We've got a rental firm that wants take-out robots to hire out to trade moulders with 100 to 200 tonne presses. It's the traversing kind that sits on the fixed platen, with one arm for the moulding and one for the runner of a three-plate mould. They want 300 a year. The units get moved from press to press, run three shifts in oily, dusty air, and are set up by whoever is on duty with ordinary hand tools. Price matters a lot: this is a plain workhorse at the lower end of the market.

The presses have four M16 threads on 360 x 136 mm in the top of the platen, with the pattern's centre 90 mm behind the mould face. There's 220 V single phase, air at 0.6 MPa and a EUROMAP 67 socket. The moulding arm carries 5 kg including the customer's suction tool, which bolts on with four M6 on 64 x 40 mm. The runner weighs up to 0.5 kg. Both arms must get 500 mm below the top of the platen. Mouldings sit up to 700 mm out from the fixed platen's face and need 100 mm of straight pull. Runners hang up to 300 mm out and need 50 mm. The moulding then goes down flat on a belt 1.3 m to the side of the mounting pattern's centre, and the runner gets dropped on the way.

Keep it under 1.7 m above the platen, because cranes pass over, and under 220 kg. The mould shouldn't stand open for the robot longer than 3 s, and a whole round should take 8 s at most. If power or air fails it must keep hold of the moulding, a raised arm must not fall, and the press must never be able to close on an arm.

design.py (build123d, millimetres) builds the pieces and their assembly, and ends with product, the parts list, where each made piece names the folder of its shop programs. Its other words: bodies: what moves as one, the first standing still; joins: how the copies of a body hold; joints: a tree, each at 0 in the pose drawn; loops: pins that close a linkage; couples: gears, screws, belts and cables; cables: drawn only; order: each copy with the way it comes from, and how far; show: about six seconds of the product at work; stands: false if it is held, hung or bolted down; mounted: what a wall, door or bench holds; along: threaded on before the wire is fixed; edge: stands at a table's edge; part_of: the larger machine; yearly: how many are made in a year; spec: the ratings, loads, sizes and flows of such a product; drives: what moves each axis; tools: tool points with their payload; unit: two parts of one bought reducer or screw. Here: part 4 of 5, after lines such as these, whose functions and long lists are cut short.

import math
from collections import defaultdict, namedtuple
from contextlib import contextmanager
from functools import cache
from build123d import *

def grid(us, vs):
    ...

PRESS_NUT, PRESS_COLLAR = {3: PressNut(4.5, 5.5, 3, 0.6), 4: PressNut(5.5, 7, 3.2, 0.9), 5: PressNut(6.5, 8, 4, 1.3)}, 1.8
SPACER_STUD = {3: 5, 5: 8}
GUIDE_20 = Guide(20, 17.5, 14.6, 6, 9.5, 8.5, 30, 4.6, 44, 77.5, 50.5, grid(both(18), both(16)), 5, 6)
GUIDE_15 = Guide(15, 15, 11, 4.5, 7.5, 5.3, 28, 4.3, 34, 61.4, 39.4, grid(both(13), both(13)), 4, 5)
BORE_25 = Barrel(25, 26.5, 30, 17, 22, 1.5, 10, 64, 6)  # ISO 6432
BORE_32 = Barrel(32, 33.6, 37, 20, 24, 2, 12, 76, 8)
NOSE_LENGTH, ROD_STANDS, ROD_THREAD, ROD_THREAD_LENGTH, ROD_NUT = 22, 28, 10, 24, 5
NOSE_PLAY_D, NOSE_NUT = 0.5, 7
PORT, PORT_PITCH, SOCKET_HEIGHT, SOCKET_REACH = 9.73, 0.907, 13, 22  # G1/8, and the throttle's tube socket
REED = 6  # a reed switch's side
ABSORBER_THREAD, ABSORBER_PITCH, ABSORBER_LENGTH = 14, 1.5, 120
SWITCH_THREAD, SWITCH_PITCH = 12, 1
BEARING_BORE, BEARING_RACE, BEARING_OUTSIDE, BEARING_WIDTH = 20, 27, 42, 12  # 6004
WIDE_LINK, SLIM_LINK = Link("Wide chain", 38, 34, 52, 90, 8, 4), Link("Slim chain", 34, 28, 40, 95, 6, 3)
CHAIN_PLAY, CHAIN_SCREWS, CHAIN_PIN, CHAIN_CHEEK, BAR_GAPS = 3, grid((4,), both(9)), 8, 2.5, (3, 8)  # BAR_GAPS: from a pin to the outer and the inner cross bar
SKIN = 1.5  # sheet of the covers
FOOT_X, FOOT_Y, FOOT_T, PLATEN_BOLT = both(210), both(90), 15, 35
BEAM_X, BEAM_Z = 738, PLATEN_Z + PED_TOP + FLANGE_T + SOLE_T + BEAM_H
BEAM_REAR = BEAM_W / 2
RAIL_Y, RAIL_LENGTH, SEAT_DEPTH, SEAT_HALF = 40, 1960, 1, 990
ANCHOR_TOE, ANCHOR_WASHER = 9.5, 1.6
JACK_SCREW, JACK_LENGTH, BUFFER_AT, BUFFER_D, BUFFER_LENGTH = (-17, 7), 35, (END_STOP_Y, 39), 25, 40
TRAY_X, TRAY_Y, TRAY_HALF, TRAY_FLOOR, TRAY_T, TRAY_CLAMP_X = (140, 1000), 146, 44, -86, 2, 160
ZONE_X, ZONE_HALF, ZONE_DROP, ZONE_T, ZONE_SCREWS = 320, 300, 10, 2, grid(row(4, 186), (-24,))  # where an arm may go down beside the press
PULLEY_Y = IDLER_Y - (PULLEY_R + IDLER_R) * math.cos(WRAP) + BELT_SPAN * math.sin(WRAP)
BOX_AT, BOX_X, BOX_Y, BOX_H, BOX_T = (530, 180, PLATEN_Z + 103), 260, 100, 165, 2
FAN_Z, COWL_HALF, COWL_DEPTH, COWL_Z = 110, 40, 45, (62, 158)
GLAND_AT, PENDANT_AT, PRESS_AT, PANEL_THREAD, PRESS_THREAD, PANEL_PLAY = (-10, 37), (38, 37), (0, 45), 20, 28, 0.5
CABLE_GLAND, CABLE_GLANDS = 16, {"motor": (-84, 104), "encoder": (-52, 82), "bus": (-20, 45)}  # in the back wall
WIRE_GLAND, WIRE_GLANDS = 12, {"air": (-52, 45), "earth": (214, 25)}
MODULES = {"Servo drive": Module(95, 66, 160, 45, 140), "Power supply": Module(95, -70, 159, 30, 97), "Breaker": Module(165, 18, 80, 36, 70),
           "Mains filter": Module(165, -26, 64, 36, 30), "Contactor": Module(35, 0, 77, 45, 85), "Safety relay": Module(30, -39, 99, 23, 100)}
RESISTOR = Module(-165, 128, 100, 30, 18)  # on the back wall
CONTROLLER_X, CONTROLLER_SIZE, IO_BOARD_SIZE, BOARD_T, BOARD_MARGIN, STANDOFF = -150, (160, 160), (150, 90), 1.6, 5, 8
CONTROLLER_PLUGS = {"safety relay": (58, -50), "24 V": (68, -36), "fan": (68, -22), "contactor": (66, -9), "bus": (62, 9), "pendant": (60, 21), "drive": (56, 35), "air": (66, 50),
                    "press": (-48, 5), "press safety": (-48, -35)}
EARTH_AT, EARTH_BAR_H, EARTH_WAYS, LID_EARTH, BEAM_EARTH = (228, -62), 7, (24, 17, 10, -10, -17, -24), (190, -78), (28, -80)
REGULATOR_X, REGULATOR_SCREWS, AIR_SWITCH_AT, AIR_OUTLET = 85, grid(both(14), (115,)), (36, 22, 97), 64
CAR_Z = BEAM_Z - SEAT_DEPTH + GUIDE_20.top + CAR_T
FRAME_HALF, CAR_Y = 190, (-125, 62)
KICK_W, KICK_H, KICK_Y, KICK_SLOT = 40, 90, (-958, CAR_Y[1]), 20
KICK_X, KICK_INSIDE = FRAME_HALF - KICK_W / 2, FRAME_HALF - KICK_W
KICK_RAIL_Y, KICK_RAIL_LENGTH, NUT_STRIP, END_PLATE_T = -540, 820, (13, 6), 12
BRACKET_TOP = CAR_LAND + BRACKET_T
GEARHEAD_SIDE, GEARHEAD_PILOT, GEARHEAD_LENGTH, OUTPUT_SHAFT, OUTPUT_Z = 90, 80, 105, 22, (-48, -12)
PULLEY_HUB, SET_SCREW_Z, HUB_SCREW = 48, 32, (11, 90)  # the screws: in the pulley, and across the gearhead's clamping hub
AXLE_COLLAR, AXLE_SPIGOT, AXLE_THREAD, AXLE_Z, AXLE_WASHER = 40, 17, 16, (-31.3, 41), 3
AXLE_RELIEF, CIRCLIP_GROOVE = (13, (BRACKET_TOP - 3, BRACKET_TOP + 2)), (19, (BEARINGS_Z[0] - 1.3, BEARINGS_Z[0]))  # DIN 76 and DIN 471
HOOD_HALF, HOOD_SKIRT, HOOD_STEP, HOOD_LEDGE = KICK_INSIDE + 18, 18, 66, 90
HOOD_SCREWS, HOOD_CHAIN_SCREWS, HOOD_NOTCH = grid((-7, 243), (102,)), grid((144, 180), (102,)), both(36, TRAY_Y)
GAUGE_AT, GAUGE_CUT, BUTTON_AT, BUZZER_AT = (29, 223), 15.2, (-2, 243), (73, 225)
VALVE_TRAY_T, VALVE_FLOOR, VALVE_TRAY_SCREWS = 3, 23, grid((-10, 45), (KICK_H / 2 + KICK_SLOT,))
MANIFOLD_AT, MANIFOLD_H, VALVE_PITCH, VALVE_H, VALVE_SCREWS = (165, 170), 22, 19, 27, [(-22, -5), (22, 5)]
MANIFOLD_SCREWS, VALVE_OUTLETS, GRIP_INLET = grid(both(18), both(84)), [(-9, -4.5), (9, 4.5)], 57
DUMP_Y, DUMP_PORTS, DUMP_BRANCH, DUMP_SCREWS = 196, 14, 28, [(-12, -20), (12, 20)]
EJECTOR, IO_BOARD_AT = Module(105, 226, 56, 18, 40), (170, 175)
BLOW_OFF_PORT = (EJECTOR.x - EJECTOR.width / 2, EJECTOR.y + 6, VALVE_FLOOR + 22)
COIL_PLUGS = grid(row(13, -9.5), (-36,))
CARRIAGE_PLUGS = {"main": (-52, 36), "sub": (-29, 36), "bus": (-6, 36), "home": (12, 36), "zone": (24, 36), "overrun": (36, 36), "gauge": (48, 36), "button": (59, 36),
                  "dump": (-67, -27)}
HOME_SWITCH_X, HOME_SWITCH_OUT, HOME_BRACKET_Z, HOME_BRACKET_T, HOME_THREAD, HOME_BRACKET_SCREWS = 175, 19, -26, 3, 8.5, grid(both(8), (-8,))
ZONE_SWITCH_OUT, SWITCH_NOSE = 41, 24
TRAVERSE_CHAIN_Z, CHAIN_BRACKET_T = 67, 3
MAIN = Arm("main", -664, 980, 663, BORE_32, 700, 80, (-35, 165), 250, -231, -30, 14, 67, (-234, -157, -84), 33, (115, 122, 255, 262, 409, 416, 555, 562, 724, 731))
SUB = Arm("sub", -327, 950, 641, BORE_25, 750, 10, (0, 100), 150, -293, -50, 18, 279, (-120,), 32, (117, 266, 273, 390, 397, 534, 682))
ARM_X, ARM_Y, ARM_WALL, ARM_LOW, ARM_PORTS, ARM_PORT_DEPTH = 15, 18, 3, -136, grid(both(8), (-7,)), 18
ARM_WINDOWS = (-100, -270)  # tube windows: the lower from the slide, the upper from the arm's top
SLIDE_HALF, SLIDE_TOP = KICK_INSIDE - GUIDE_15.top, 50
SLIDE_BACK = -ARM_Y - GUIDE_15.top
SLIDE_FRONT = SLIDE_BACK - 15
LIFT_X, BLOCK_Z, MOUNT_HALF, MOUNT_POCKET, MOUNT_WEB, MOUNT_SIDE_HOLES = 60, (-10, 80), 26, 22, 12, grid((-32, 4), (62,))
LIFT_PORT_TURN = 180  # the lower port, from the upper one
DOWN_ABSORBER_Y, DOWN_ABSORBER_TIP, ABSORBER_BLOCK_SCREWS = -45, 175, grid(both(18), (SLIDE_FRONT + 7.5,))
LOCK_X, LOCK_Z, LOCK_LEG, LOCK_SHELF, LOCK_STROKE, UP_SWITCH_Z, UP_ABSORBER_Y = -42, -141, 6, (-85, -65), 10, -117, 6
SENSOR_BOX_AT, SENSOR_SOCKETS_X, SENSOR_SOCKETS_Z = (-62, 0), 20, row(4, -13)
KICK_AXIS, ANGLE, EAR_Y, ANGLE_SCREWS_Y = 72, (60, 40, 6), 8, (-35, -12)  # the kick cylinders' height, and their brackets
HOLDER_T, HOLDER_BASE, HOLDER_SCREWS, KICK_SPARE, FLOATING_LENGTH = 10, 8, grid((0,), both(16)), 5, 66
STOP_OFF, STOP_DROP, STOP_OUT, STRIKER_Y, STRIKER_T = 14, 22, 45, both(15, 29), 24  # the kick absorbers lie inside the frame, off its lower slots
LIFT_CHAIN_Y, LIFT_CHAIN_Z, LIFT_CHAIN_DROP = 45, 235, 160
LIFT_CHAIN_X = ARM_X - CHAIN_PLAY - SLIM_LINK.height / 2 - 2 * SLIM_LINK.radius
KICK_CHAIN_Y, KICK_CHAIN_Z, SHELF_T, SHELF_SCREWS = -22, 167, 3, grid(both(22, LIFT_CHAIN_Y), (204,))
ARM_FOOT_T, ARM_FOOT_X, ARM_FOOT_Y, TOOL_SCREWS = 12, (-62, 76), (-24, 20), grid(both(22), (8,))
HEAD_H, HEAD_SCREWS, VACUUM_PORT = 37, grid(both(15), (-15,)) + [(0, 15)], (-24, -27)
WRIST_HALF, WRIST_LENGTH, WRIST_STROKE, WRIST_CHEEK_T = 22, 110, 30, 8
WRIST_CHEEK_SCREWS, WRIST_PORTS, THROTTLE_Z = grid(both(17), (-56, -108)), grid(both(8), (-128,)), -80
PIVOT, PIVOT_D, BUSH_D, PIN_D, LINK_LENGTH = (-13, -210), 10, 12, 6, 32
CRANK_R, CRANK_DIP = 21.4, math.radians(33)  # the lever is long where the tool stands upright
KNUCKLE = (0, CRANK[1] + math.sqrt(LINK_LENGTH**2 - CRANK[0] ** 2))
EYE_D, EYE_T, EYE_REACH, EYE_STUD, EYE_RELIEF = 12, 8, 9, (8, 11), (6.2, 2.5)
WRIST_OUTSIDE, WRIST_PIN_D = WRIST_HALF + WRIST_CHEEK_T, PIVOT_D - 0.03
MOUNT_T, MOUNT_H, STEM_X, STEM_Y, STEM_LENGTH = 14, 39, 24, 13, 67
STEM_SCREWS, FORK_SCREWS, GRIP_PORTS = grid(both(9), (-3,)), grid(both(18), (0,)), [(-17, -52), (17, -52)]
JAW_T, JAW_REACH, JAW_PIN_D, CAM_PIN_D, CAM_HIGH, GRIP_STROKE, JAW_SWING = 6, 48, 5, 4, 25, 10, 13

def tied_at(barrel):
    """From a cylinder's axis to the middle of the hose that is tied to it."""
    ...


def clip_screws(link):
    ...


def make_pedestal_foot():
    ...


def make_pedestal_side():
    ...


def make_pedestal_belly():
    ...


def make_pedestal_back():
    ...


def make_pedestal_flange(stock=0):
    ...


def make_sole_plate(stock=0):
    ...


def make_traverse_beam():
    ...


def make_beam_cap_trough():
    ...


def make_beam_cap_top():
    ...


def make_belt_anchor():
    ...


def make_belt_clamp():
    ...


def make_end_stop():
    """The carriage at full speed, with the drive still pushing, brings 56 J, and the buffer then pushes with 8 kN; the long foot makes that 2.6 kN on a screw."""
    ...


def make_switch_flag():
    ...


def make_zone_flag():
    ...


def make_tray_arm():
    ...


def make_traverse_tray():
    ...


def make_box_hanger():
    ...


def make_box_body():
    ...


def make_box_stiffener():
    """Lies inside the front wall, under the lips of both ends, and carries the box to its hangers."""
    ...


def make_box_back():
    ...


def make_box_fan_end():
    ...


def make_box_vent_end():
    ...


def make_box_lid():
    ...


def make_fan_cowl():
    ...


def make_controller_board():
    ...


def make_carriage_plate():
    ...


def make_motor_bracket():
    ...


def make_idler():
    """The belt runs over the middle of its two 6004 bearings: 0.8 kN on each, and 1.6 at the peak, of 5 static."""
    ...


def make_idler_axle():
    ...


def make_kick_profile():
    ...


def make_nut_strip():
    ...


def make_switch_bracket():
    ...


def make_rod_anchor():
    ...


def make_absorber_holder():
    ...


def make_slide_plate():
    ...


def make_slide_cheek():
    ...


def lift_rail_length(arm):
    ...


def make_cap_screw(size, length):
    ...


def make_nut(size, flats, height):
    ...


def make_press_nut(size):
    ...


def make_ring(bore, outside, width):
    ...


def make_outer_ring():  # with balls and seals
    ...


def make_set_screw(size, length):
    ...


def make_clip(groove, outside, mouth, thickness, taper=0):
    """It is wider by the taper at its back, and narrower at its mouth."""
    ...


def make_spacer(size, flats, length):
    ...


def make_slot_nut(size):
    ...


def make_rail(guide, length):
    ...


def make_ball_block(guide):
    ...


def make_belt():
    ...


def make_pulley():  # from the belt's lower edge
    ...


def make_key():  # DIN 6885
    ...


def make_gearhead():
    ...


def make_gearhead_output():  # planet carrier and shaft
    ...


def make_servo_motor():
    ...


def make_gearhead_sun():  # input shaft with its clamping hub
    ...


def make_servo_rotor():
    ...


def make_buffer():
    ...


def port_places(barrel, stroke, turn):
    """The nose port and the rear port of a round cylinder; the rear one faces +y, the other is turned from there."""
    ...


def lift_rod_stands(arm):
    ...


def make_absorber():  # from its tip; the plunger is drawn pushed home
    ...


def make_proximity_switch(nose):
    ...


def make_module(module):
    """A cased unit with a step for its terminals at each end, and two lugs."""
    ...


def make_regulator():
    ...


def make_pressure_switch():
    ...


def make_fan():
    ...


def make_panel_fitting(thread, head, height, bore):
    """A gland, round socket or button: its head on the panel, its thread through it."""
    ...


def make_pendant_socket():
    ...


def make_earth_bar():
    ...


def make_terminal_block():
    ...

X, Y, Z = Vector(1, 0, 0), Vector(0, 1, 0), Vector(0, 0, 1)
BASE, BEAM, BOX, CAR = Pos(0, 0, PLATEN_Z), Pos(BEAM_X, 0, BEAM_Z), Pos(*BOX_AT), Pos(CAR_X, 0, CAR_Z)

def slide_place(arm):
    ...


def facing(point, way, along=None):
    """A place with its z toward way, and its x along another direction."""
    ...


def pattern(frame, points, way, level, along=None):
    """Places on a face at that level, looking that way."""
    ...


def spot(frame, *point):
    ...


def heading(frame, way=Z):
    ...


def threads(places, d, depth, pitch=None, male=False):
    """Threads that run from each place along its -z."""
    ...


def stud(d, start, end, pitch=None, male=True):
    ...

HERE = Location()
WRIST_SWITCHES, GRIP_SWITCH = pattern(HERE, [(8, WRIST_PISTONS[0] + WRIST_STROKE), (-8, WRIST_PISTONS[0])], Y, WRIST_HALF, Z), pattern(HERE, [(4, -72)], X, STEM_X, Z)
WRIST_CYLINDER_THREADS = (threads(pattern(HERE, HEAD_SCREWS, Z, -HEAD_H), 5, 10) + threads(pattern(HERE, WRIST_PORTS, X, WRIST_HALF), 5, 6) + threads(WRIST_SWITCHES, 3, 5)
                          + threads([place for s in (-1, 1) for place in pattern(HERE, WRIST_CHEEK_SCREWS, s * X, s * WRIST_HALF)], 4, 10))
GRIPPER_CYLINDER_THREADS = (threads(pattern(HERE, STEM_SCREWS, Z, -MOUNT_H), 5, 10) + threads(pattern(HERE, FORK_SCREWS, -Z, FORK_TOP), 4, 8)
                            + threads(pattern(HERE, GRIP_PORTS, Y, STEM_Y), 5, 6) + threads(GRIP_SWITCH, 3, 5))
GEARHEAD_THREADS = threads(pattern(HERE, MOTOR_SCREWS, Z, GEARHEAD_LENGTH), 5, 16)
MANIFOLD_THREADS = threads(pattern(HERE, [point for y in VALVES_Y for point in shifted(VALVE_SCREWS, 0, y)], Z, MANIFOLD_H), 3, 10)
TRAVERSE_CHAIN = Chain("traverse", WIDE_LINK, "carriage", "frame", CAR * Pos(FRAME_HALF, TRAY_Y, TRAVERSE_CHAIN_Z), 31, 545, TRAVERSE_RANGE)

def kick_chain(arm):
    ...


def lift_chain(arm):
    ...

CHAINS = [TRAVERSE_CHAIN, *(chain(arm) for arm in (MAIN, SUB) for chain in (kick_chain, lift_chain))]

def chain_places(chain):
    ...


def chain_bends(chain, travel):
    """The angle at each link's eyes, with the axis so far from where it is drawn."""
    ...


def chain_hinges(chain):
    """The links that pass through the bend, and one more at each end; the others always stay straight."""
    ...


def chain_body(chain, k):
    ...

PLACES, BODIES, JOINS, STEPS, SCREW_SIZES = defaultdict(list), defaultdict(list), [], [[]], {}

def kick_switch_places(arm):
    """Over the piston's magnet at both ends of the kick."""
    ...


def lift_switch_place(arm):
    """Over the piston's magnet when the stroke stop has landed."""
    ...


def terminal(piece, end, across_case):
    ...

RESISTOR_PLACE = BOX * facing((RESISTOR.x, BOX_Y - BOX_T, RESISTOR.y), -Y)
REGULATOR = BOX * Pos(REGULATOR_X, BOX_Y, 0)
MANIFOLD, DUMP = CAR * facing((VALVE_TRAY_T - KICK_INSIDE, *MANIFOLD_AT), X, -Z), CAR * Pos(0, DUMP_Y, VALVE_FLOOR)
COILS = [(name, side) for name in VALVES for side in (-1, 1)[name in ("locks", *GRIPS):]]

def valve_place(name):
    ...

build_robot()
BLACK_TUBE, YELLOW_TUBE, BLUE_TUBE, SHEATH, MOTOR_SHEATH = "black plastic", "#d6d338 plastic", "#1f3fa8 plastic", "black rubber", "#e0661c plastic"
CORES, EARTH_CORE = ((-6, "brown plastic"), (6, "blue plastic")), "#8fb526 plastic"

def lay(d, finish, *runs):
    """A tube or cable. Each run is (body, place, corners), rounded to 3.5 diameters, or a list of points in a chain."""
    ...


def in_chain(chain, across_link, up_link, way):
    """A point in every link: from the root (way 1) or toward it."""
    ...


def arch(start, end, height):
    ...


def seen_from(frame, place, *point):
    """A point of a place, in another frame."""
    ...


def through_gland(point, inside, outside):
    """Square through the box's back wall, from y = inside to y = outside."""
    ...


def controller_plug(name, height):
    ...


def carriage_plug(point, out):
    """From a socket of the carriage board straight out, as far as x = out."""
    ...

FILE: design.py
def wire_box():
    def wire(d, finish, corners):
        lay(d, finish, ("frame", BOX, corners))

    split = (BOX_X - 16, *GLAND_AT)
    wire(8, SHEATH, [(BOX_X + 10, *GLAND_AT), split])
    for k, (pole, colour) in enumerate(CORES):
        inlet = terminal("Breaker", 1, pole)
        wire(2.4, colour, [split, *arch((226, GLAND_AT[0] + 8 + pole, GLAND_AT[1]), inlet, 82)])
        for start, end, height in ((("Breaker", -1), ("Mains filter", 1), 96), (("Mains filter", -1), ("Power supply", 1), 108),
                                   (("Mains filter", -1), ("Contactor", 1), 96), (("Contactor", -1), ("Servo drive", -1), 150)):
            wire(2.4, colour, arch(terminal(*start, pole), terminal(*end, pole), height + 4 * k))
    mains, to_filter, to_beam, to_drive, to_supply, to_lid = ((EARTH_AT[0], EARTH_AT[1] + way, BOX_T + EARTH_BAR_H) for way in EARTH_WAYS)
    wire(2.4, EARTH_CORE, [split, (*mains[:2], GLAND_AT[1]), mains])
    wire(2.4, EARTH_CORE, arch(to_drive, terminal("Servo drive", 1, -12), 154))
    for way, module in ((to_filter, MODULES["Mains filter"]), (to_supply, MODULES["Power supply"])):
        wire(2.4, EARTH_CORE, [way, (*way[:2], 19), (module.x + module.length / 2, module.y - 10, 19)])
    x, y, z = seen_from(BOX, BEAM, BEAM_EARTH[0] - 5, BEAM_REAR + 1, BEAM_EARTH[1])
    gland = through_gland(WIRE_GLANDS["earth"], -34, BOX_Y + 22)
    wire(4, EARTH_CORE, [to_beam, (*to_beam[:2], gland[0][2]), *gland, (*gland[1][:2], z), (x, y + 35, z), (x, y, z)])
    x, y = LID_EARTH
    wire(2.4, EARTH_CORE, [*arch(to_lid, (x + 20, y, 0), 140)[:3], *arch((x + 20, y, 0), (x - 5, y, BOX_H - 1), 50)[1:]])  # with a loop, so that the lid can be laid aside
    wire(5, SHEATH, arch(controller_plug("24 V", 0)[0], terminal("Power supply", -1, 6), 122))
    wire(4, SHEATH, [*controller_plug("contactor", 40), (MODULES["Contactor"].x - MODULES["Contactor"].length / 2, CONTROLLER_PLUGS["contactor"][1], 40)])
    wire(6, SHEATH, [*controller_plug("drive", 60), (-20, 66, 60), (MODULES["Servo drive"].x - MODULES["Servo drive"].length / 2, 66, 60)])
    wire(3, SHEATH, [*controller_plug("fan", 128), (190, -8, 128), (225, -8, 128), (BOX_X - BOX_T - 15, -8, FAN_Z + 29)])
    wire(6, SHEATH, [*controller_plug("pendant", 112), (30, 33, 112), (196, 39, 112), (222, PENDANT_AT[0] + 4, PENDANT_AT[1]), (BOX_X - 10, *PENDANT_AT)])
    for name, y in (("press", 4), ("press safety", -4)):
        wire(6, SHEATH, [*controller_plug(name, PRESS_AT[1]), (24 - BOX_X, y, PRESS_AT[1]), (10 - BOX_X, y, PRESS_AT[1])])
    relay, drive = MODULES["Safety relay"], MODULES["Servo drive"]
    wire(6, SHEATH, [*controller_plug("safety relay", 50), (-50, relay.y, 50), (relay.x - relay.length / 2, relay.y, 50)])
    wire(3, SHEATH, arch(terminal("Safety relay", -1, 0), terminal("Contactor", -1, -17), 110))  # the contactor's mirror contact
    x, y, z = seen_from(BOX, RESISTOR_PLACE, RESISTOR.length / 2, 10, 5.5)
    wire(5, SHEATH, [(x, y, z), (x + 30, y, z), (-20, 78, 122), (drive.x - drive.length / 2, 78, 122)])
    x, y, z = seen_from(BOX, REGULATOR, *AIR_SWITCH_AT)
    gland = through_gland(WIRE_GLANDS["air"], CONTROLLER_PLUGS["air"][1], BOX_Y + 30)
    wire(4, SHEATH, [*controller_plug("air", gland[0][2]), *gland, (-30, y, 18), (x, y, 18), (x, y, z - 40)])


def wire_traverse():
    """Motor, encoder, bus and air, side by side through the traverse chain."""
    low, tray = CAR_Z + TRAVERSE_CHAIN_Z - 2 * WIDE_LINK.radius - BOX_AT[2], BEAM_X + TRAY_X[0] - BOX_AT[0]
    drive, y, behind = MODULES["Servo drive"], TRAY_Y - BOX_AT[1], BOX_Y + 42

    def carry(d, finish, lane, from_box, in_hood):
        rise = from_box[-1][:2]
        lay(d, finish, ("frame", BOX, [*from_box, (*rise, low), (rise[0] + 100, y + lane, low), (tray, y + lane, low)]), in_chain(TRAVERSE_CHAIN, lane, 0, -1),
            ("carriage", CAR, [(FRAME_HALF, TRAY_Y + lane, TRAVERSE_CHAIN_Z), *in_hood]))

    for name, d, finish, lane, plug, x in (("motor", 8, MOTOR_SHEATH, -15, 80, 84), ("encoder", 6, SHEATH, -6, 111, 94)):
        gland, height = through_gland(CABLE_GLANDS[name], drive.y - 8, behind), BRACKET_TOP + GEARHEAD_LENGTH + plug
        carry(d, finish, lane, [(drive.x - drive.length / 2, *gland[0][1:]), *gland], [(x, TRAY_Y + lane, TRAVERSE_CHAIN_Z), (x, PULLEY_Y, height), (42, PULLEY_Y, height)])
    gland = through_gland(CABLE_GLANDS["bus"], 40, behind)
    carry(8, SHEATH, 3, [*controller_plug("bus", gland[0][2]), *gland], [(96, TRAY_Y + 3, TRAVERSE_CHAIN_Z), *reversed(carriage_plug(CARRIAGE_PLUGS["bus"], 96))])
    outlet = [seen_from(BOX, REGULATOR, AIR_OUTLET + out, 22, REGULATOR_SCREWS[0][1]) for out in (-6, 32)]
    carry(8, BLUE_TUBE, 13, outlet, [(124, TRAY_Y + 13, TRAVERSE_CHAIN_Z), *(seen_from(CAR, DUMP, x, 0, DUMP_PORTS) for x in (70, 36))])


def valve_outlet(name, k, height=12):
    return seen_from(CAR, valve_place(name), *VALVE_OUTLETS[k], VALVE_H + height)


def ejector_port(end):
    return EJECTOR.x, EJECTOR.y + end * (EJECTOR.length / 2 - 6), VALVE_FLOOR + EJECTOR.height - 10 * abs(end)


def wire_hood():
    def wire(d, finish, corners):
        lay(d, finish, ("carriage", CAR, corners))

    for k, ((name, side), plug) in enumerate(zip(COILS, COIL_PLUGS)):  # behind the motor, across to the valves
        socket, lane = carriage_plug(plug, 116), 152 + 6 * k
        coil = [seen_from(CAR, valve_place(name), side * 56, 0, out) for out in (56, 31)]
        wire(3, SHEATH, [*socket, (56, lane, socket[0][2]), (-42, lane, socket[0][2]), *coil])
    socket, coil = carriage_plug(CARRIAGE_PLUGS["dump"], 116), seen_from(CAR, DUMP, 0, 47, 31)
    wire(3, SHEATH, [*socket, (*coil[:2], socket[0][2]), coil])
    for name, side, out, way in (("home", -1, HOME_SWITCH_OUT, HOOD_NOTCH[0] + 5), ("zone", -1, ZONE_SWITCH_OUT, HOOD_NOTCH[0] + 27), ("overrun", 1, HOME_SWITCH_OUT, HOOD_NOTCH[0] + 5)):
        socket, y = carriage_plug(CARRIAGE_PLUGS[name], 110 if side > 0 else -54), CAR_Y[1] + out
        down = [(110, way, 46)] if side > 0 else [(*socket[1][:2], 46), (-100, way, 46)]
        wire(3, SHEATH, [*socket, *down, (side * 182, way, 46), (side * HOME_SWITCH_X, y, 34), (side * HOME_SWITCH_X, y, HOME_BRACKET_Z + 35)])
    for name, (y, z), depth in (("gauge", GAUGE_AT, 28), ("button", BUTTON_AT, 10)):
        wire(3, SHEATH, [*carriage_plug(CARRIAGE_PLUGS[name], 112), (112, y, z + 2), (HOOD_HALF + SKIN - depth, y, z + 2)])
    outlet, inlet = [seen_from(CAR, DUMP, x, 0, DUMP_PORTS) for x in (-36, -74)], [seen_from(CAR, MANIFOLD, 0, y, 11) for y in (-140, -100)]
    wire(8, BLUE_TUBE, [*outlet, (outlet[1][0], inlet[0][1], outlet[1][2]), *inlet])
    wire(6, BLUE_TUBE, arch(seen_from(CAR, DUMP, DUMP_BRANCH, 0, 26), seen_from(CAR, MANIFOLD, 36, GRIP_INLET, 11), 84))
    outlet, nozzle = valve_outlet("vacuum", 0, 16), ejector_port(1)
    wire(6, BLACK_TUBE, [outlet, (-40, *outlet[1:]), (*nozzle[:2], outlet[2]), nozzle])
    outlet, (x, y, z) = valve_outlet("vacuum", 1, 16), BLOW_OFF_PORT
    wire(4, BLACK_TUBE, [outlet, (-40, *outlet[1:]), (x - 26, y, outlet[2]), (x - 26, y, z), BLOW_OFF_PORT])  # with current, the valve blows the moulding off the cups
    wire(4, BLACK_TUBE, [*arch(ejector_port(0), (118, GAUGE_AT[0], GAUGE_AT[1] - 8), 114), (HOOD_HALF + SKIN - 28, GAUGE_AT[0], GAUGE_AT[1] - 8)])


def wire_arm(arm):
    """Up to five columns of one or two lines leave the hood, lie along the kick tray and pass through the kick chain to the slide."""
    at, slide, body, main = slide_place(arm), f"{arm.name} slide", f"{arm.name} arm", arm is MAIN
    kick, lift, hand, vacuum, signal = (0, 1, 2, 3, 4) if main else (1, 2, 3, None, 0)

    def window(column, tier):
        return TRAY_Y + 7.5 * (column - (4 if main else -1)), 76 + 4 * tier

    def carry(d, finish, column, tier, in_hood, on_slide, *beyond):
        """tier 1 lies on top in the tray, and so underneath on the slide."""
        (y, z), offset = window(column, tier), 7.5 * (2 - column)
        x, floor, level = arm.lane + offset, KICK_H / 2 + KICK_CHAIN_Z - 2 * WIDE_LINK.radius + 4 * tier, KICK_CHAIN_Z - 4 * tier
        lay(d, finish, ("carriage", CAR, [*in_hood, (-80, y, z), (x, y, z), (x, 70, z), (x, 0, floor), (x, arm.y + KICK_CHAIN_Y - arm.kick_end + 30, floor)]),
            in_chain(kick_chain(arm), offset, -4 * tier, -1), (slide, at, [(x, KICK_CHAIN_Y, level), (x, 36 + 7 * column, level), *on_slide]), *beyond)

    def from_valve(name, k, height=12):
        x, y, z = valve_outlet(name, k, height)
        return [(x, y, z - 4), (x + 2, y, MANIFOLD_AT[1] - 34)]

    def bundle(column, tier):
        """The arc forward over the slide, and down in front of it."""
        x, level, front = 4 * column - 160, KICK_CHAIN_Z - 4 * tier, 4 * tier - 96
        return [(x, 36 + 7 * column, level), (x + 34, -30, level - 16), (x + 52, front + 22, level - 52), (x + 72, front, 62 + 4 * column)]

    def socket(side, k):
        """Into a socket of the sensor box."""
        return [(SENSOR_BOX_AT[0] + side * (SENSOR_SOCKETS_X + out), SLIDE_FRONT - 6 - out / 3, SENSOR_SOCKETS_Z[k]) for out in (27, 0)]

    # Kick cylinder
    nose, rear = EAR_Y - BORE_25.cap_length / 2 - 12, EAR_Y - BORE_25.dead - arm.kick_stroke + BORE_25.cap_length / 2 + 12
    tied, port = tied_at(BORE_25), BORE_25.cap / 2 + SOCKET_HEIGHT

    def by_barrel(y, off):
        return (KICK_X, y, KICK_AXIS + off) if main else (KICK_X - off, y, -KICK_AXIS)

    to_rear = [(104, -92, 62), (112, -42, KICK_AXIS + tied), by_barrel(-42, tied)] if main else [(100, -92, 69), (100, -92, -KICK_AXIS), by_barrel(-92, tied)]
    to_nose = [(118, -100, 62), by_barrel(-100, port + 4), by_barrel(-45, port)] if main else [(91, -100, 69), (91, -72, -KICK_AXIS), by_barrel(-72, port)]
    carry(6, BLACK_TUBE, kick, 1, from_valve(f"{arm.name} kick", 0), [*bundle(kick, 1), *to_rear, by_barrel(rear + 42, tied), by_barrel(rear + 18, port), by_barrel(rear, port)])
    carry(6, BLACK_TUBE, kick, -1, from_valve(f"{arm.name} kick", 1), [*bundle(kick, -1), *to_nose, by_barrel(nose, port)])
    for k, place in enumerate(kick_switch_places(arm)):
        x, y, z = spot(place, BORE_25.tube / 2 + REED, 0, 8) - at.position
        way = [(x - 16, y, z), (110, -76 - 4 * k, 56), (40, -76 - 4 * k, 20 - 6 * k)] if main else [(x, y, z - 14), (70, -80, z - 14), (40, -78, 20 - 13 * k)]
        lay(3, SHEATH, (slide, at, [(x, y, z), *way, *socket(1, 1 + k)]))

    # Lift cylinder, lock and sensor trunk
    tied, port = tied_at(arm.barrel), arm.barrel.cap / 2 + SOCKET_HEIGHT
    behind = (LIFT_X - port * math.sin(math.radians(LIFT_PORT_TURN)), -port * math.cos(math.radians(LIFT_PORT_TURN)))
    low, high = arm.seat + arm.barrel.cap_length / 2 + 12, arm.seat + arm.barrel.dead + arm.stroke - arm.barrel.cap_length / 2 - 12
    carry(arm.barrel.hose, BLACK_TUBE, lift, 1, from_valve(f"{arm.name} lift", 0),
          [*bundle(lift, 1), (LIFT_X - 6, -92, 80), (LIFT_X, -tied, 88), (LIFT_X, -tied, high - 70), (LIFT_X, -port, high - 24), (LIFT_X, -port, high)])
    carry(arm.barrel.hose, BLACK_TUBE, lift, -1, from_valve(f"{arm.name} lift", 1),
          [*bundle(lift, -1), (34, -100, 70), (30, -26, 98), (28, -23, 165), (30, 15, 186), (*behind, 165), (*behind, low)])
    x, y, z = spot(lift_switch_place(arm), arm.barrel.tube / 2 + REED - 1.5, 0, 11) - at.position
    lay(3, SHEATH, (slide, at, [(x, y, z), (x, y, 240), (37, 14, 205), (37, -10, 120), (37, -74, 90), (34, -76, SENSOR_SOCKETS_Z[0] + 8), *socket(1, 0)]))
    lay(3, SHEATH, (slide, at, [(LOCK_X, SLIDE_BACK - 32, UP_SWITCH_Z), (LOCK_X, SLIDE_BACK - 50, UP_SWITCH_Z), *socket(1, 3)]))
    carry(4, BLACK_TUBE, signal, -1, from_valve("locks", 0, 7 if main else 12), [*bundle(signal, -1), (-86, -82, -60), (-90, SLIDE_BACK - 14, LOCK_Z), (LOCK_X - 20, SLIDE_BACK - 14, LOCK_Z)])
    carry(6, SHEATH, signal, 1, [*carriage_plug(CARRIAGE_PLUGS[arm.name], 40), (-60, window(signal, 1)[0] + 14, 200)], [*bundle(signal, 1)[:3], *socket(-1, 3)])

    # Through the lift chain and down the arm's duct to the hand
    foot, upper, lower = ARM_LOW - ARM_FOOT_T, arm.top + ARM_WINDOWS[1], ARM_WINDOWS[0]

    def down_arm(lane, up_link, duct, to_hand):
        chain, x, y = lift_chain(arm), LIFT_CHAIN_X + 2 * SLIM_LINK.radius + up_link, LIFT_CHAIN_Y + lane
        corners = [(x, y, arm.top - LIFT_CHAIN_DROP), (x, y, upper + 70), (lane, duct + 24, upper + 24), (lane, duct, upper - 24), (lane, duct, lower + 20), (lane, duct + 27, lower - 16), *to_hand]
        return in_chain(chain, lane, up_link, 1), (body, at, corners)

    def to_hand(finish, column, tier, in_hood, lane, end):
        loop = [(-120, 36 + 7 * column, KICK_CHAIN_Z - 4 * tier), (LIFT_CHAIN_X + 4, LIFT_CHAIN_Y + lane, LIFT_CHAIN_Z - 4), (LIFT_CHAIN_X + 4, LIFT_CHAIN_Y + lane, LIFT_CHAIN_Z + 9)]
        carry(6, finish, column, tier, in_hood, loop, *down_arm(lane, -4, 3, end))

    if main:
        x = WRIST_OUTSIDE + 6
        for k, (y, z) in enumerate(WRIST_PORTS):
            to_hand(YELLOW_TUBE, hand, 1 - 2 * k, from_valve("wrist", k), 6.4 - 6.4 * k, [(x + 6, 40 + 10 * k, foot + 2), (x, y, foot - 46), (x, y, foot + z + 8)])
        x, y = VACUUM_PORT[0], WRIST_HALF + 14
        to_hand(YELLOW_TUBE, vacuum, 1, arch(ejector_port(-1), (-40, 170, 0), 104)[:3], -6.4,
                [(x, y, foot + 4), (x, y, foot + VACUUM_PORT[1] + 8)])
    else:
        for k, (x, z) in enumerate(GRIP_PORTS):
            to_hand(BLACK_TUBE, hand, 1 - 2 * k, from_valve("gripper", k), 8 * k - 4, [(x, STEM_Y + 14, foot - 14), (x, STEM_Y + 14, foot + z + 8)])
    for k, place in enumerate(WRIST_SWITCHES if main else GRIP_SWITCH):
        (x, y, z), lane = spot(place, 11, 0, 2.5), 3 - 6 * k
        rise = [*reversed(socket(-1, k)), (-100 - 5 * k, -72, 70), (LIFT_CHAIN_X + 4, 22 + lane, 120), (LIFT_CHAIN_X - 4, 26 + lane, 185), (LIFT_CHAIN_X - 4, LIFT_CHAIN_Y + lane, 212), (LIFT_CHAIN_X - 4, LIFT_CHAIN_Y + lane, LIFT_CHAIN_Z)]
        lay(3, SHEATH, (slide, at, rise), *down_arm(lane, 4, 11, [(x / 2 if main else x, 36, foot - 16), (x, y, foot + z + 14), (x, y, foot + z)]))


wire_box()
wire_traverse()
wire_hood()
wire_arm(MAIN)
wire_arm(SUB)


# ======== Motion


def joint(name, kind, on, moves, place, axis, limits=None, **more):
    return {"name": name, "type": kind, "on": on, "moves": moves, "at": list(place.position), "axis": list(axis), **({"range": list(limits)} if limits else {}), **more}


def set_stroke(arm):
    return arm.stop - DOWN_ABSORBER_TIP


def arm_joints(arm):
    name, at, copy = arm.name, slide_place(arm), 2 if arm is MAIN else 1
    raised = arm.stroke - set_stroke(arm)
    return [
        joint(f"{name} kick", "slide", "carriage", f"{name} slide", at * Pos(KICK_INSIDE - 8, 0, KICK_SLOT), -Y, arm.kick),
        joint(f"{name} lift", "slide", f"{name} slide", f"{name} arm", at * Pos(0, -ARM_Y - 8, 0), -Z, (0, arm.stroke), after={f"{name} lock": LOCK_STROKE, f"{name} stop": raised}),
        joint(f"{name} lock", "slide", f"{name} slide", f"{name} lock pin", at * Pos(LOCK_X, SLIDE_BACK, LOCK_Z), -Y, (0, LOCK_STROKE)),
        joint(f"{name} stop", "slide", f"{name} arm", f"{name} stroke stop", at * Pos(0, -ARM_Y - 8, arm.stop), Z, (-set_stroke(arm), raised), comes_out=True,
              holds_by=[f"Stop jaw-{copy}", f"{name.title()} lift rail-1"]),
    ]


def chain_joints(chain):
    bends, places = chain_bends(chain, 0), chain_places(chain)
    back, most = (2 * math.degrees(math.atan(2 * gap / chain.link.height)) for gap in BAR_GAPS)  # where the cross bars meet
    return [joint(chain_body(chain, k), "hinge", chain_body(chain, k - 1), chain_body(chain, k), places[k], heading(chain.root, Y),
                  (round(-back - bends[k], 1), round(most - bends[k], 1)), limp=True) for k in chain_hinges(chain)]


def chain_end_pin(chain):
    return {"between": [chain_body(chain, chain.count - 1), chain.far_body], "at": list(spot(chain.root, chain.end, 0, -2 * chain.link.radius)), "axis": list(heading(chain.root, Y))}


def air_drive(name, cylinder, rod, bore, rod_d, speed, pistons=1, levers=(1, 1)):
    """At 0.6 MPa: the pull is its rating and the push its peak, each on its lever."""
    pull = pistons * 0.6 * math.pi / 4 * (bore**2 - rod_d**2)
    push = pull + 0.6 * math.pi / 4 * rod_d**2
    return {"joint": name, "by": [cylinder, rod], "rated": round(pull * levers[0], 1), "peak": round(push * levers[1], 1), "speed": speed}


def wrist_lever(angle):
    """In metres, with the tool plate turned so far from upright."""
    out, up = (CRANK_R * f(math.radians(angle) - CRANK_DIP) for f in (math.cos, math.sin))
    return (out + up * math.tan(math.asin((PIVOT[0] + out) / LINK_LENGTH))) / 1000


def lock_drive(arm, copy):
    """Air only pulls the pin in: 90 N, less 40 N of its spring. The pin is out by 0.23 MPa, and the loaded arm hangs on air down to 0.17."""
    return {"joint": f"{arm.name} lock", "by": [f"Lock cylinder-{copy}", f"Lock pin-{copy}"], "rated": 50, "peak": 50, "speed": 100}


def cycle(moves):
    pose, show = defaultdict(float), []
    for seconds, goal in moves:
        start = {name: pose[name] for name in goal}
        chains = [chain for chain in CHAINS if chain.axis in goal]
        count = max([1, *(math.ceil(abs(goal[c.axis] - start[c.axis]) / (1.3 * c.link.pitch)) for c in chains)])
        for k in range(1, count + 1):
            move = {name: round(start[name] + (goal[name] - start[name]) * k / count, 1) for name in goal}
            for chain in chains:
                drawn, now = chain_bends(chain, 0), chain_bends(chain, move[chain.axis])
                move |= {chain_body(chain, n): round(now[n] - drawn[n], 2) for n in chain_hinges(chain)}
            show.append({"move": {name: value for name, value in move.items() if value != pose[name]}, "seconds": round(seconds / count, 3), "steady": True})
            pose |= move
    return show


TAKE_OUT = [
    (0.15, {"main lock": LOCK_STROKE, "sub lock": LOCK_STROKE, "gripper": GRIP_STROKE}),
    (0.6, {"main lift": set_stroke(MAIN), "sub lift": set_stroke(SUB)}),  # into the open mould
    (0.4, {"main kick": 140, "sub kick": 90}),
    (0.15, {"gripper": 0}),
    (0.4, {"main kick": 0, "sub kick": 0}),  # strips moulding and runner
    (0.6, {"main lift": 0, "sub lift": 0}),
    (0.1, {"main lock": 0, "sub lock": 0}),  # the arms travel locked
    (0.9, {"traverse": 700}),
    (0.15, {"gripper": GRIP_STROKE}),  # drops the runner
    (0.8, {"traverse": 1250, "wrist": 90}),
    (0.1, {"main lock": LOCK_STROKE}),
    (0.6, {"main lift": set_stroke(MAIN)}),  # sets the moulding down
    (0.6, {"main lift": 0}),
    (0.1, {"main lock": 0}),
    (1.5, {"traverse": 0, "wrist": 0, "gripper": 0}),
]


# ======== Parts list

WHITE, BLACK_OXIDE, BLACK_ANODISED = "#f1f3f6 paint", "blackened steel", "black anodised aluminium"
S235, DC01, C45, AL6061, AL6063 = "mild steel S235", "steel DC01", "steel C45", "aluminium 6061-T6", "aluminium 6063-T6"
MADE = [
    (S235, WHITE, ["Pedestal foot", "Pedestal side", "Pedestal belly", "Pedestal back", "Pedestal flange", "Sole plate", "Traverse beam", "Tray arm",
                   "Chain post", "Main chain shelf", "Sub chain shelf"]),
    (S235, "black paint", ["Box hanger"]),
    (S235, "zinc steel", ["Nut strip"]),
    (DC01, WHITE, ["Beam cap trough", "Beam cap top", "Traverse tray", "Box body", "Box back", "Box fan end", "Box vent end", "Box lid", "Fan cowl", "Kick cap", "Kick cap side", "Valve tray",
                   "Hood top", "Hood far side", "Hood near side", "Chain bracket", "Kick tray", "Chain plate"]),
    (DC01, "zinc steel", ["Switch flag", "Switch bracket"]),
    (AL6061, "aluminium", ["Motor bracket", "Kick end plate", "Rod anchor", "Absorber post", "Absorber holder", "Slide plate", "Slide cheek", "Main lift mount", "Sub lift mount", "Absorber block",
                           "Main kick bracket", "Sub kick bracket", "Kick striker", "Arm foot", "Wrist head", "Gripper mount", "Gripper fork", "End stop"]),
    (AL6061, BLACK_ANODISED, ["Carriage plate", "Lock bracket", "Wrist cheek", "Tool plate"]),
    (AL6061, "grey anodised aluminium", ["Belt anchor", "Belt clamp"]),
    (AL6063, "aluminium", ["Kick profile", "Main arm", "Sub arm"]),
    (C45, "nickel", ["Stroke stop", "Stop jaw", "Lock catch", "Gripper jaw"]),
    (C45, BLACK_OXIDE, ["Idler", "Wrist link", "Rod eye", "Gripper plunger"]),
    ("alloy steel 42CrMo4", "ground steel", ["Wrist pin"]),
    ("FR4", "green plastic", ["Controller board", "Carriage board"]),
    (C45, BLACK_OXIDE, ["Idler axle"]),
    (DC01, WHITE, ["Zone flag"]),
    (S235, WHITE, ["Box stiffener"]),
]


def bought(name, material, finish, grams, listed=None, **more):
    return {"bought": name, "material": material, "finish": finish, "grams": round(grams, 1), **({"threads": listed} if listed else {}), **more}


def cylinder_pieces(title, barrel, stroke, stands, turn):
    name = f"round air cylinder {barrel.bore} x {stroke}, magnetic piston, NBR seals" + ", extended rod" * (stands > ROD_STANDS) + f", ports {turn} degrees apart" * bool(turn)
    ports = threads(port_places(barrel, stroke, turn), PORT, 6, PORT_PITCH)
    return {f"{title} cylinder": bought(name, "stainless steel 304 and aluminium", "aluminium", barrel.bore * (6.5 + 0.02 * stroke), stud(barrel.nose, NOSE_LENGTH, 0, barrel.nose_pitch) + ports),
            f"{title} rod": bought(name, "stainless steel", "chrome", 30 + 0.0062 * barrel.rod**2 * (stroke + stands + 45), stud(ROD_THREAD, stands + ROD_THREAD_LENGTH, stands, 1.25))}


def guide_pieces(guide, block, block_grams, grams_per_mm, rails):
    tapped_holes = threads(pattern(HERE, guide.holes, Z, guide.top), guide.thread, guide.deep)
    return {block: bought(f"ball carriage for profile rail {guide.width}, standard", "bearing steel", "ground steel", block_grams, tapped_holes),
            **{piece: bought(f"profile rail {guide.width}, {length} long", "bearing steel", "ground steel", grams_per_mm * length) for piece, length in rails.items()}}


def clip_threads(link):
    return threads(pattern(HERE, grid((0,), clip_screws(link)), Z, link.height / 2 + CHAIN_PLAY), link.screw, 9)


def chain_pieces(link, grams):
    name, seat = f"cable drag chain {link.height} x {link.width}, R{link.radius}", link.height / 2
    return {f"{link.name} link": bought(f"{name}, link", "PA6-GF30", "black plastic", grams),
            f"{link.name} end": bought(f"{name}, end link with threaded inserts", "PA6-GF30", "black plastic", grams + 6, threads(pattern(HERE, CHAIN_SCREWS, Z, seat), 4, 5)),
            f"{link.name} clip": bought(f"{name}, end bracket", "PA6-GF30", "black plastic", grams, clip_threads(link))}


SERVO_NAME = "AC servo motor 220 V 400 W, 1.27 N m, 3000 rpm, 60 flange, with encoder"
GEARHEAD_NAME = "planetary gearbox 90, 10:1, shaft 22, for 3,200 N radial, input for a 60 flange"  # the belt pulls with 1,800 N, and 2,500 at the peak
LOCK_NAME = "single-acting compact air cylinder 16 x 10, spring out 35 to 40 N, with hardened lock pin"
WRIST_NAME, GRIPPER_NAME = "free-mount tandem air cylinder 32 x 30, two pistons on two ports, magnetic", "flat air cylinder 20 x 10, magnetic piston"
SUPPLY_NAME, FILTER_NAME = "enclosed power supply 24 V 150 W, 6.5 A, on mounting lugs", "mains filter 250 V 6 A"
GAUGE_NAME = "digital vacuum switch 24 V, with panel clip"
THROTTLE_NAME = "push-in elbow speed controller G1/8"
BOUGHT = {
    **{piece: {"bought": size, "finish": BLACK_OXIDE} for piece, size in SCREW_SIZES.items()},
    "Platen bolt": {"bought": f"ISO4762 M16x{PLATEN_BOLT}", "finish": BLACK_OXIDE, "hosted": True},
    "Anchor washer": {"bought": "ISO7089 M6"},
    "Jack screw": {"bought": f"ISO4026 M6x{JACK_LENGTH}"},
    "Jack nut": {"bought": "ISO4035 M6"},
    "Set screw": {"bought": "ISO4026 M5x10"},
    "Plug screw": {"bought": "ISO4026 M5x5"},
    "Axle nut": {"bought": f"ISO4032 M{AXLE_THREAD}"},
    "Axle washer": {"bought": f"ISO7089 M{AXLE_THREAD}"},
    "Rod nut": {"bought": "ISO4035 M10x1.25"},
    "Knuckle pin": {"bought": "ISO2338 6x20"},
    "Crank pin": {"bought": "ISO2338 6x40"},
    "Cam pin": bought("hardened dowel pin ISO 8734 A 4 x 18, 60 HRC", "bearing steel 100Cr6, hardened", "ground steel", 1.8),
    "Jaw pin": bought("hardened dowel pin ISO 8734 A 5 x 24, 60 HRC", "bearing steel 100Cr6, hardened", "ground steel", 3.7),
    "Pin clip": {"bought": "DIN6799 8", "flexible": True},
    "Bearing inner ring": {"bought": "BEARING 6004"},  # sealed, 2RS
    "Bearing outer ring": {"bought": "BEARING 6004"},
    "Circlip": bought("external circlip DIN 471 20 x 1.2", "spring steel", BLACK_OXIDE, 1.3, flexible=True),
    "Key": bought("parallel key DIN 6885 6 x 6 x 32", C45, "steel", 9),
    "Pivot bush": bought("sintered bronze bush 10 x 12 x 8", "sintered bronze", "bronze", 2),
    **{f"Slot nut M{size}": bought(f"T-slot nut for profile, slot 8, M{size}", "mild steel", "zinc steel", 12, stud(size, 1.2, -6.4, male=False)) for size in (6, 8)},
    **{f"Press nut M{size}": bought(f"press nut M{size}, knurled collar", "steel", "zinc steel", nut.grams, stud(size, nut.height, -PRESS_COLLAR, male=False)) for size, nut in PRESS_NUT.items()},
    **{piece: bought(f"cylinder nose nut M{barrel.nose} x {barrel.nose_pitch}", "mild steel", "zinc steel", grams, stud(barrel.nose, NOSE_NUT, 0, barrel.nose_pitch, False))
       for piece, barrel, grams in (("Nose nut", BORE_25, 14), ("Main nose nut", BORE_32, 18))},
    "Absorber nut": bought("lock nut M14 x 1.5", "mild steel", "zinc steel", 6, stud(ABSORBER_THREAD, 5, 0, ABSORBER_PITCH, False)),
    **{piece: bought(f"panel nut M{size} x 1.5", "brass", "nickel", 0.3 * size, stud(size, 4, 0, 1.5, False))
       for piece, size in (("Panel nut", PANEL_THREAD), ("Press socket nut", PRESS_THREAD), ("Cable gland nut", CABLE_GLAND), ("Wire gland nut", WIRE_GLAND))},
    "Button nut": bought("panel nut M12 x 1", "brass", "nickel", 1.4, stud(12, 3, 0, 1, False)),
    "Hood spacer": bought("hexagon standoff M5 x 18, male and female", "mild steel", "zinc steel", 7, stud(5, 0, -SPACER_STUD[5]) + stud(5, 18, 7.5, male=False)),
    "Board spacer": bought("hexagon standoff M3 x 8, male and female", "brass", "brass", 1.5, stud(3, 0, -SPACER_STUD[3]) + stud(3, STANDOFF, 1.5, male=False)),
    **guide_pieces(GUIDE_20, "Traverse block", 300, 2.21, {"Traverse rail": RAIL_LENGTH}),
    **guide_pieces(GUIDE_15, "Ball block", 180, 1.45, {"Kick rail": KICK_RAIL_LENGTH, "Main lift rail": lift_rail_length(MAIN), "Sub lift rail": lift_rail_length(SUB)}),
    "Traverse belt": bought("timing belt T10, 25 wide, black polyurethane with steel cords, open, 2420 long", "polyurethane rubber", "black rubber", 280, flexible=True),
    "Pulley": bought("timing pulley T10, 20 teeth without backlash, 25 mm belt, two flanges, bore 22, keyway", C45, BLACK_OXIDE, 660,
                     threads([facing((PULLEY_HUB / 2, 0, SET_SCREW_Z), X)], 5, 10.5)),
    "Servo motor": bought(SERVO_NAME, "aluminium", "black paint", 950),
    "Servo rotor": bought(SERVO_NAME, "steel", "steel", 400),
    "Gearhead": bought(GEARHEAD_NAME, "steel", "aluminium", 2300, GEARHEAD_THREADS),
    "Gearhead output": bought(GEARHEAD_NAME, "steel", "steel", 1000),
    "Gearhead sun": bought(GEARHEAD_NAME, "steel", "steel", 130, threads(pattern(HERE, [HUB_SCREW], Y, -0.5), 4, 10)),
    "Buffer": bought("polyurethane buffer 25 x 40, 90 Shore A, 65 J at 16 mm, stud M6", "polyurethane rubber", "black rubber", 31, stud(6, 0, -14)),
    **cylinder_pieces("Main lift", MAIN.barrel, MAIN.stroke, lift_rod_stands(MAIN), LIFT_PORT_TURN),
    **cylinder_pieces("Sub lift", SUB.barrel, SUB.stroke, lift_rod_stands(SUB), LIFT_PORT_TURN),
    **cylinder_pieces("Main kick", BORE_25, MAIN.kick_stroke, ROD_STANDS, 0),
    **cylinder_pieces("Sub kick", BORE_25, SUB.kick_stroke, ROD_STANDS, 0),
    "Floating joint": bought("floating rod joint M10 x 1.25", "steel", "nickel", 130, stud(ROD_THREAD, 21, 0, 1.25, False) + stud(ROD_THREAD, FLOATING_LENGTH + HOLDER_T + 7, FLOATING_LENGTH, 1.25)),
    "Lock cylinder": bought(LOCK_NAME, "aluminium", "aluminium", 70),
    "Lock pin": bought(LOCK_NAME, "hardened steel", "chrome", 22),
    "Wrist cylinder": bought(WRIST_NAME, "aluminium", BLACK_ANODISED, 330, WRIST_CYLINDER_THREADS),
    "Wrist rod": bought(WRIST_NAME, "stainless steel", "chrome", 130, stud(EYE_STUD[0], KNUCKLE[1] + EYE_REACH + 13, KNUCKLE[1] + EYE_REACH, male=False)),
    "Gripper cylinder": bought(GRIPPER_NAME, "aluminium", "aluminium", 170, GRIPPER_CYLINDER_THREADS),
    "Gripper rod": bought(GRIPPER_NAME, "stainless steel", "chrome", 25, stud(6, 0, -9)),
    "Shock absorber": bought("hydraulic shock absorber M14 x 1.5, 16 stroke, 25 J, adjustable", "steel", BLACK_OXIDE, 95, stud(ABSORBER_THREAD, -10, -ABSORBER_LENGTH, ABSORBER_PITCH)),
    **{f"{arm.name.title()} lift throttle": bought(f"{THROTTLE_NAME}, {arm.barrel.hose} mm tube, high flow", "brass", "black plastic", 22, stud(PORT, 0, -5, PORT_PITCH)) for arm in (MAIN, SUB)},
    "Kick throttle": bought(f"{THROTTLE_NAME}, {BORE_25.hose} mm tube", "brass", "#e4e2d8 plastic", 22, stud(PORT, 0, -5, PORT_PITCH)),
    "Twin throttle": bought("twin in-line speed controller, 6 mm tube", "brass", "nickel", 45),
    "Elbow": bought("push-in elbow M5, long, 6 mm tube", "brass", "nickel", 7, stud(5, 0, -4)),
    "Wrist elbow": bought("push-in elbow M5, long, 6 mm tube, plastic body", "PBT", YELLOW_TUBE, 5, stud(5, 0, -4)),
    **{piece: bought("cable tie 3.6 x 100, nylon", "PA6", "black plastic", 0.4, flexible=True) for piece in ("Wrist tie", "Chain plate tie")},

    "Manifold": bought("valve manifold, 6 and 2 stations on separate inlets, with silencers", "aluminium", "aluminium", 520, MANIFOLD_THREADS),
    "Double valve": bought("pneumatic solenoid valve 5/3, sprung to a closed centre, G1/8, 24 V DC 3 W, two coils, hand overrides, with elbows", "aluminium", "aluminium", 200),
    "Kick valve": bought("pneumatic solenoid valve 5/3, sprung to a vented centre, G1/8, 24 V DC 3 W, two coils, with elbows", "aluminium", "aluminium", 200),
    "Dump valve": bought("pneumatic solenoid valve 3/2, vents without current, soft start, G1/4, 24 V DC 3 W, with branch tee and silencer", "aluminium", "aluminium", 260),
    "Vacuum valve": bought("pneumatic solenoid valve 5/2, G1/8, 24 V DC 3 W, with fittings for 6 and 4 mm tube", "aluminium", "aluminium", 125),
    "Single valve": bought("pneumatic solenoid valve 5/2, G1/8, 24 V DC 3 W, with elbows", "aluminium", "aluminium", 130),
    "Three-way valve": bought("pneumatic solenoid valve 5/2, G1/8, 24 V DC 3 W, its normally open outlet plugged, with elbow", "aluminium", "aluminium", 125),
    "Ejector": bought("vacuum ejector, 1.2 mm nozzle, -85 kPa, with filter, non-return valve and air-operated blow-off, 20 l/min for 0.5 s", "PBT", "black plastic", 70),
    "Filter regulator": bought("air filter regulator G1/4 with gauge, 0.6 MPa, with lockable shut-off and vent valve and branch block", "aluminium", "grey paint", 620,
                               threads(pattern(HERE, REGULATOR_SCREWS, -Y, 0), 4, 9) + threads([facing(AIR_SWITCH_AT, -Z)], PORT, 9, PORT_PITCH)),
    "Pressure switch": bought("pressure switch G1/8, opens under 0.4 MPa, 24 V 4 A", "brass", "black plastic", 60, stud(PORT, 0, -7, PORT_PITCH)),
    "Vacuum switch": bought(GAUGE_NAME, "ABS", "black plastic", 40),
    "Panel adapter": bought(GAUGE_NAME, "ABS", "light grey plastic", 6),
    "Vacuum button": bought("panel push button 12 mm, 24 V", "PA6", "black plastic", 6, stud(12, 0, -10, 1)),
    "Traverse switch": bought("inductive proximity switch M12, long nose, 4 mm range, 24 V NPN", "PBT", "#e8791c plastic", 35, stud(SWITCH_THREAD, SWITCH_NOSE, 0, SWITCH_PITCH)),
    "Zone switch": bought("inductive proximity switch M12, extra long nose, 4 mm range, 24 V NPN", "PBT", "#e8791c plastic", 40, stud(SWITCH_THREAD, SWITCH_NOSE + ZONE_DROP, 0, SWITCH_PITCH)),
    "Arm-up switch": bought("inductive proximity switch M12, short nose, 4 mm range, 24 V NPN", "PBT", "#e8791c plastic", 28, stud(SWITCH_THREAD, 8, 0, SWITCH_PITCH)),
    "Reed switch": bought("reed switch 24 V for round cylinders", "PA6", "grey plastic", 2),
    **{f"Switch band {barrel.bore}": bought(f"band clip for a sensor on a {barrel.bore} mm cylinder", "stainless steel", "steel", 2, flexible=True) for barrel in (BORE_25, BORE_32)},
    **{f"Cable tie {barrel.bore}": bought(f"cable tie 3.6 x {length}, nylon", "PA6", "black plastic", 0.6, flexible=True) for barrel, length in ((BORE_25, 140), (BORE_32, 200))},
    "Flat switch": bought("flat reed switch 24 V, screw fixing", "PA6", "grey plastic", 5),
    "Sensor box": bought("sensor distribution box, 8 x M8 sockets", "PA6", "black plastic", 45),
    **chain_pieces(WIDE_LINK, 22),
    **chain_pieces(SLIM_LINK, 14),
    "Servo drive": bought("AC servo drive 220 V 400 W, 2.8 A, 8.4 A peak, with brake chopper and dynamic brake", "ABS V0", "dark grey plastic", 1000),
    "Braking resistor": bought("aluminium-clad braking resistor 100 ohm, for 60 W", "aluminium", "aluminium", 120),
    "Safety relay": bought("safety relay 24 V DC, two channels with cross-fault and contactor monitoring, contacts 6 A", "PA6 V0", "#e3c21c plastic", 190),
    "Power supply": bought(SUPPLY_NAME, "aluminium", "aluminium", 480),
    "Supply terminals": bought(SUPPLY_NAME, "PA6 V0", "black plastic", 3),
    "Breaker": bought("two-pole circuit breaker 230 V C6, panel mounting", "PA6 V0", "light grey plastic", 220),
    "Mains filter": bought(FILTER_NAME, "steel", "zinc steel", 130),
    "Filter terminals": bought(FILTER_NAME, "PA6 V0", "black plastic", 3),
    "Contactor": bought("contactor 230 V 9 A, coil 24 V DC, with mirror contact", "PA6 V0", "grey plastic", 480),
    "Fan": bought("fan 60 x 15, 24 V 2 W", "PBT", "black plastic", 45),
    **{piece: bought(f"cable gland M{size} x 1.5 with strain relief, IP68", "PA6", "black plastic", size / 2, stud(size, 0, -10, 1.5))
       for piece, size in (("Mains gland", PANEL_THREAD), ("Cable gland", CABLE_GLAND), ("Wire gland", WIRE_GLAND))},
    "Pendant socket": bought("keyed circular panel socket M20, square bezel, 12 pins", "PA6", "black plastic", 25, stud(PANEL_THREAD, 0, -10, 1.5)),
    "Press socket": bought("keyed circular panel socket M28, 26 pins", "PA6", "black plastic", 45, stud(PRESS_THREAD, 0, -10, 1.5)),
    "Window grommet": bought("rubber grommet strip for 3 mm sheet, 240 long", "rubber", "black rubber", 5),
    "Cable clamp": bought("strain relief cable clamp, one row", "PA6", "black plastic", 20, clip_threads(WIDE_LINK)),
    "Bundle clamp": bought("strain relief cable clamp, two rows", "PA6", "black plastic", 20, clip_threads(WIDE_LINK)),
    "Earth bar": bought("protective earth terminal bar, 6 ways", "brass", "brass", 30),
    "Earth tag": bought("ring terminal M4, protective earth", "copper", "tin", 0.5),
}
PIECES = {piece: {"folder": piece.lower().replace(" ", "_"), "material": material, "finish": finish} for material, finish, pieces in MADE for piece in pieces} | BOUGHT
for holder, mouth, depth in (("Absorber holder", facing((STOP_DROP, HOLDER_T / 2, STOP_OFF), Y), HOLDER_T),
                             ("Absorber post", facing((0, HOLDER_T / 2, KICK_AXIS - KICK_H / 2), Y), HOLDER_T),
                             ("Absorber block", Pos(0, DOWN_ABSORBER_Y, BLOCK_Z[1]), BLOCK_Z[1] - SLIDE_TOP),
                             ("Lock bracket", Pos(LOCK_X, UP_ABSORBER_Y, LOCK_SHELF[1]), LOCK_SHELF[1] - LOCK_SHELF[0])):
    PIECES[holder]["threads"] = threads([mouth], ABSORBER_THREAD, depth, ABSORBER_PITCH)


def copies(piece, shape):
    return [place * shape for place in PLACES[piece]]


if __name__ == "__main__":
    assembly = Compound(children=[
        *copies("Pedestal foot", make_pedestal_foot()),  # Pedestal foot
        *copies("Pedestal belly", make_pedestal_belly()),  # Pedestal belly
        *copies("Pedestal back", make_pedestal_back()),  # Pedestal back
        *copies("Pedestal side", make_pedestal_side()),  # Pedestal side
        *copies("Pedestal flange", make_pedestal_flange()),  # Pedestal flange
        *copies("Platen bolt", make_cap_screw(16, PLATEN_BOLT)),  # Platen bolt
        *copies("Traverse beam", make_traverse_beam()),  # Traverse beam
        *copies("Sole plate", make_sole_plate()),  # Sole plate
        *copies("Traverse rail", make_rail(GUIDE_20, RAIL_LENGTH)),  # Traverse rail
        *copies("Traverse belt", make_belt()),  # Traverse belt
        *copies("Traverse block", make_ball_block(GUIDE_20)),  # Traverse block
        *copies("Box hanger", make_box_hanger()),  # Box hanger
        *copies("Box body", make_box_body()),  # Box body
        *copies("Box stiffener", make_box_stiffener()),  # Box stiffener
        *copies("Box back", make_box_back()),  # Box back
        *copies("Box fan end", make_box_fan_end()),  # Box fan end
        *copies("Box vent end", make_box_vent_end()),  # Box vent end
        *copies("Press nut M4", make_press_nut(4)),  # Press nut M4
        *copies("Press nut M3", make_press_nut(3)),  # Press nut M3
        *copies("Filter regulator", make_regulator()),  # Filter regulator
        *copies("Pressure switch", make_pressure_switch()),  # Pressure switch
        *copies("Braking resistor", make_module(RESISTOR)),  # Braking resistor
        *copies("Fan", make_fan()),  # Fan
        *copies("Fan cowl", make_fan_cowl()),  # Fan cowl
        *copies("Mains gland", make_panel_fitting(PANEL_THREAD, 24, 10, 9)),  # Mains gland
        *copies("Panel nut", make_nut(PANEL_THREAD, 24, 4)),  # Panel nut
        *copies("Pendant socket", make_pendant_socket()),  # Pendant socket
        *copies("Press socket", make_panel_fitting(PRESS_THREAD, 36, 14, None)),  # Press socket
        *copies("Press socket nut", make_nut(PRESS_THREAD, 32, 4)),  # Press socket nut
        *copies("Cable gland", make_panel_fitting(CABLE_GLAND, 20, 10, 8.2)),  # Cable gland
        *copies("Cable gland nut", make_nut(CABLE_GLAND, 20, 4)),  # Cable gland nut
        *copies("Wire gland", make_panel_fitting(WIRE_GLAND, 16, 10, 4.2)),  # Wire gland
        *copies("Wire gland nut", make_nut(WIRE_GLAND, 16, 4)),  # Wire gland nut
        *copies("Servo drive", make_module(MODULES["Servo drive"])),  # Servo drive
        *copies("Power supply", make_module(MODULES["Power supply"])),  # Power supply
        *copies("Supply terminals", make_terminal_block()),  # Supply terminals
        *copies("Breaker", make_module(MODULES["Breaker"])),  # Breaker
        *copies("Mains filter", make_module(MODULES["Mains filter"])),  # Mains filter
        *copies("Filter terminals", make_terminal_block()),  # Filter terminals
        *copies("Contactor", make_module(MODULES["Contactor"])),  # Contactor
        *copies("Safety relay", make_module(MODULES["Safety relay"])),  # Safety relay
        *copies("Earth bar", make_earth_bar()),  # Earth bar
        *copies("Earth tag", make_ring(4.3, 10, 1)),  # Earth tag
        *copies("Board spacer", make_spacer(3, 5.5, STANDOFF)),  # Board spacer
        *copies("Controller board", make_controller_board()),  # Controller board
        *copies("Box lid", make_box_lid()),  # Box lid
        *copies("Tray arm", make_tray_arm()),  # Tray arm
        *copies("Switch flag", make_switch_flag()),  # Switch flag
        *copies("Traverse tray", make_traverse_tray()),  # Traverse tray
        *copies("Zone flag", make_zone_flag()),  # Zone flag
        *copies("Kick profile", make_kick_profile()),  # Kick profile
        *copies("Slot nut M8", make_slot_nut(8)),  # Slot nut M8
        *copies("Slot nut M6", make_slot_nut(6)),  # Slot nut M6
        *copies("Nut strip", make_nut_strip()),  # Nut strip
        *copies("Kick rail", make_rail(GUIDE_15, KICK_RAIL_LENGTH)),  # Kick rail
        *copies("Carriage plate", make_carriage_plate()),  # Carriage plate
        *copies("Switch bracket", make_switch_bracket()),  # Switch bracket
        *copies("Traverse switch", make_proximity_switch(SWITCH_NOSE)),  # Traverse switch
        *copies("Zone switch", make_proximity_switch(SWITCH_NOSE + ZONE_DROP)),  # Zone switch
        *copies("Motor bracket", make_motor_bracket()),  # Motor bracket
        *copies("Gearhead", make_gearhead()),  # Gearhead
        *copies("Gearhead output", make_gearhead_output()),  # Gearhead output
        *copies("Gearhead sun", make_gearhead_sun()),  # Gearhead sun
        *copies("Bearing outer ring", make_outer_ring()),  # Bearing outer ring
        *copies("Bearing inner ring", make_ring(BEARING_BORE, BEARING_RACE, BEARING_WIDTH)),  # Bearing inner ring
        *copies("Idler", make_idler()),  # Idler
        *copies("Idler axle", make_idler_axle()),  # Idler axle
        *copies("Circlip", make_clip(CIRCLIP_GROOVE[0], 22.8, 3, 1.2, 0.7)),  # Circlip
        *copies("Axle washer", make_ring(17, 30, AXLE_WASHER)),  # Axle washer
        *copies("Axle nut", make_nut(AXLE_THREAD, 24, 14.8)),  # Axle nut
        *copies("Servo motor", make_servo_motor()),  # Servo motor
        *copies("Servo rotor", make_servo_rotor()),  # Servo rotor
        *copies("Key", make_key()),  # Key
        *copies("Pulley", make_pulley()),  # Pulley
        *copies("Set screw", make_set_screw(5, 10)),  # Set screw
        *copies("Belt anchor", make_belt_anchor()),  # Belt anchor
        *copies("Anchor washer", make_ring(6.4, 12, ANCHOR_WASHER)),  # Anchor washer
        *copies("Belt clamp", make_belt_clamp()),  # Belt clamp
        *copies("End stop", make_end_stop()),  # End stop
        *copies("Jack screw", make_set_screw(6, JACK_LENGTH)),  # Jack screw
        *copies("Jack nut", make_nut(6, 10, 3.2)),  # Jack nut
        *copies("Buffer", make_buffer()),  # Buffer
        *copies("Beam cap trough", make_beam_cap_trough()),  # Beam cap trough
        *copies("Beam cap top", make_beam_cap_top()),  # Beam cap top
        *copies("Rod anchor", make_rod_anchor()),  # Rod anchor
        *copies("Absorber holder", make_absorber_holder()),  # Absorber holder
        *copies("Shock absorber", make_absorber()),  # Shock absorber
        *copies("Absorber nut", make_nut(ABSORBER_THREAD, 19, 5)),  # Absorber nut
        *copies("Slide plate", make_slide_plate()),  # Slide plate
        *copies("Slide cheek", make_slide_cheek()),  # Slide cheek
        *copies("Ball block", make_ball_block(GUIDE_15)),  # Ball block
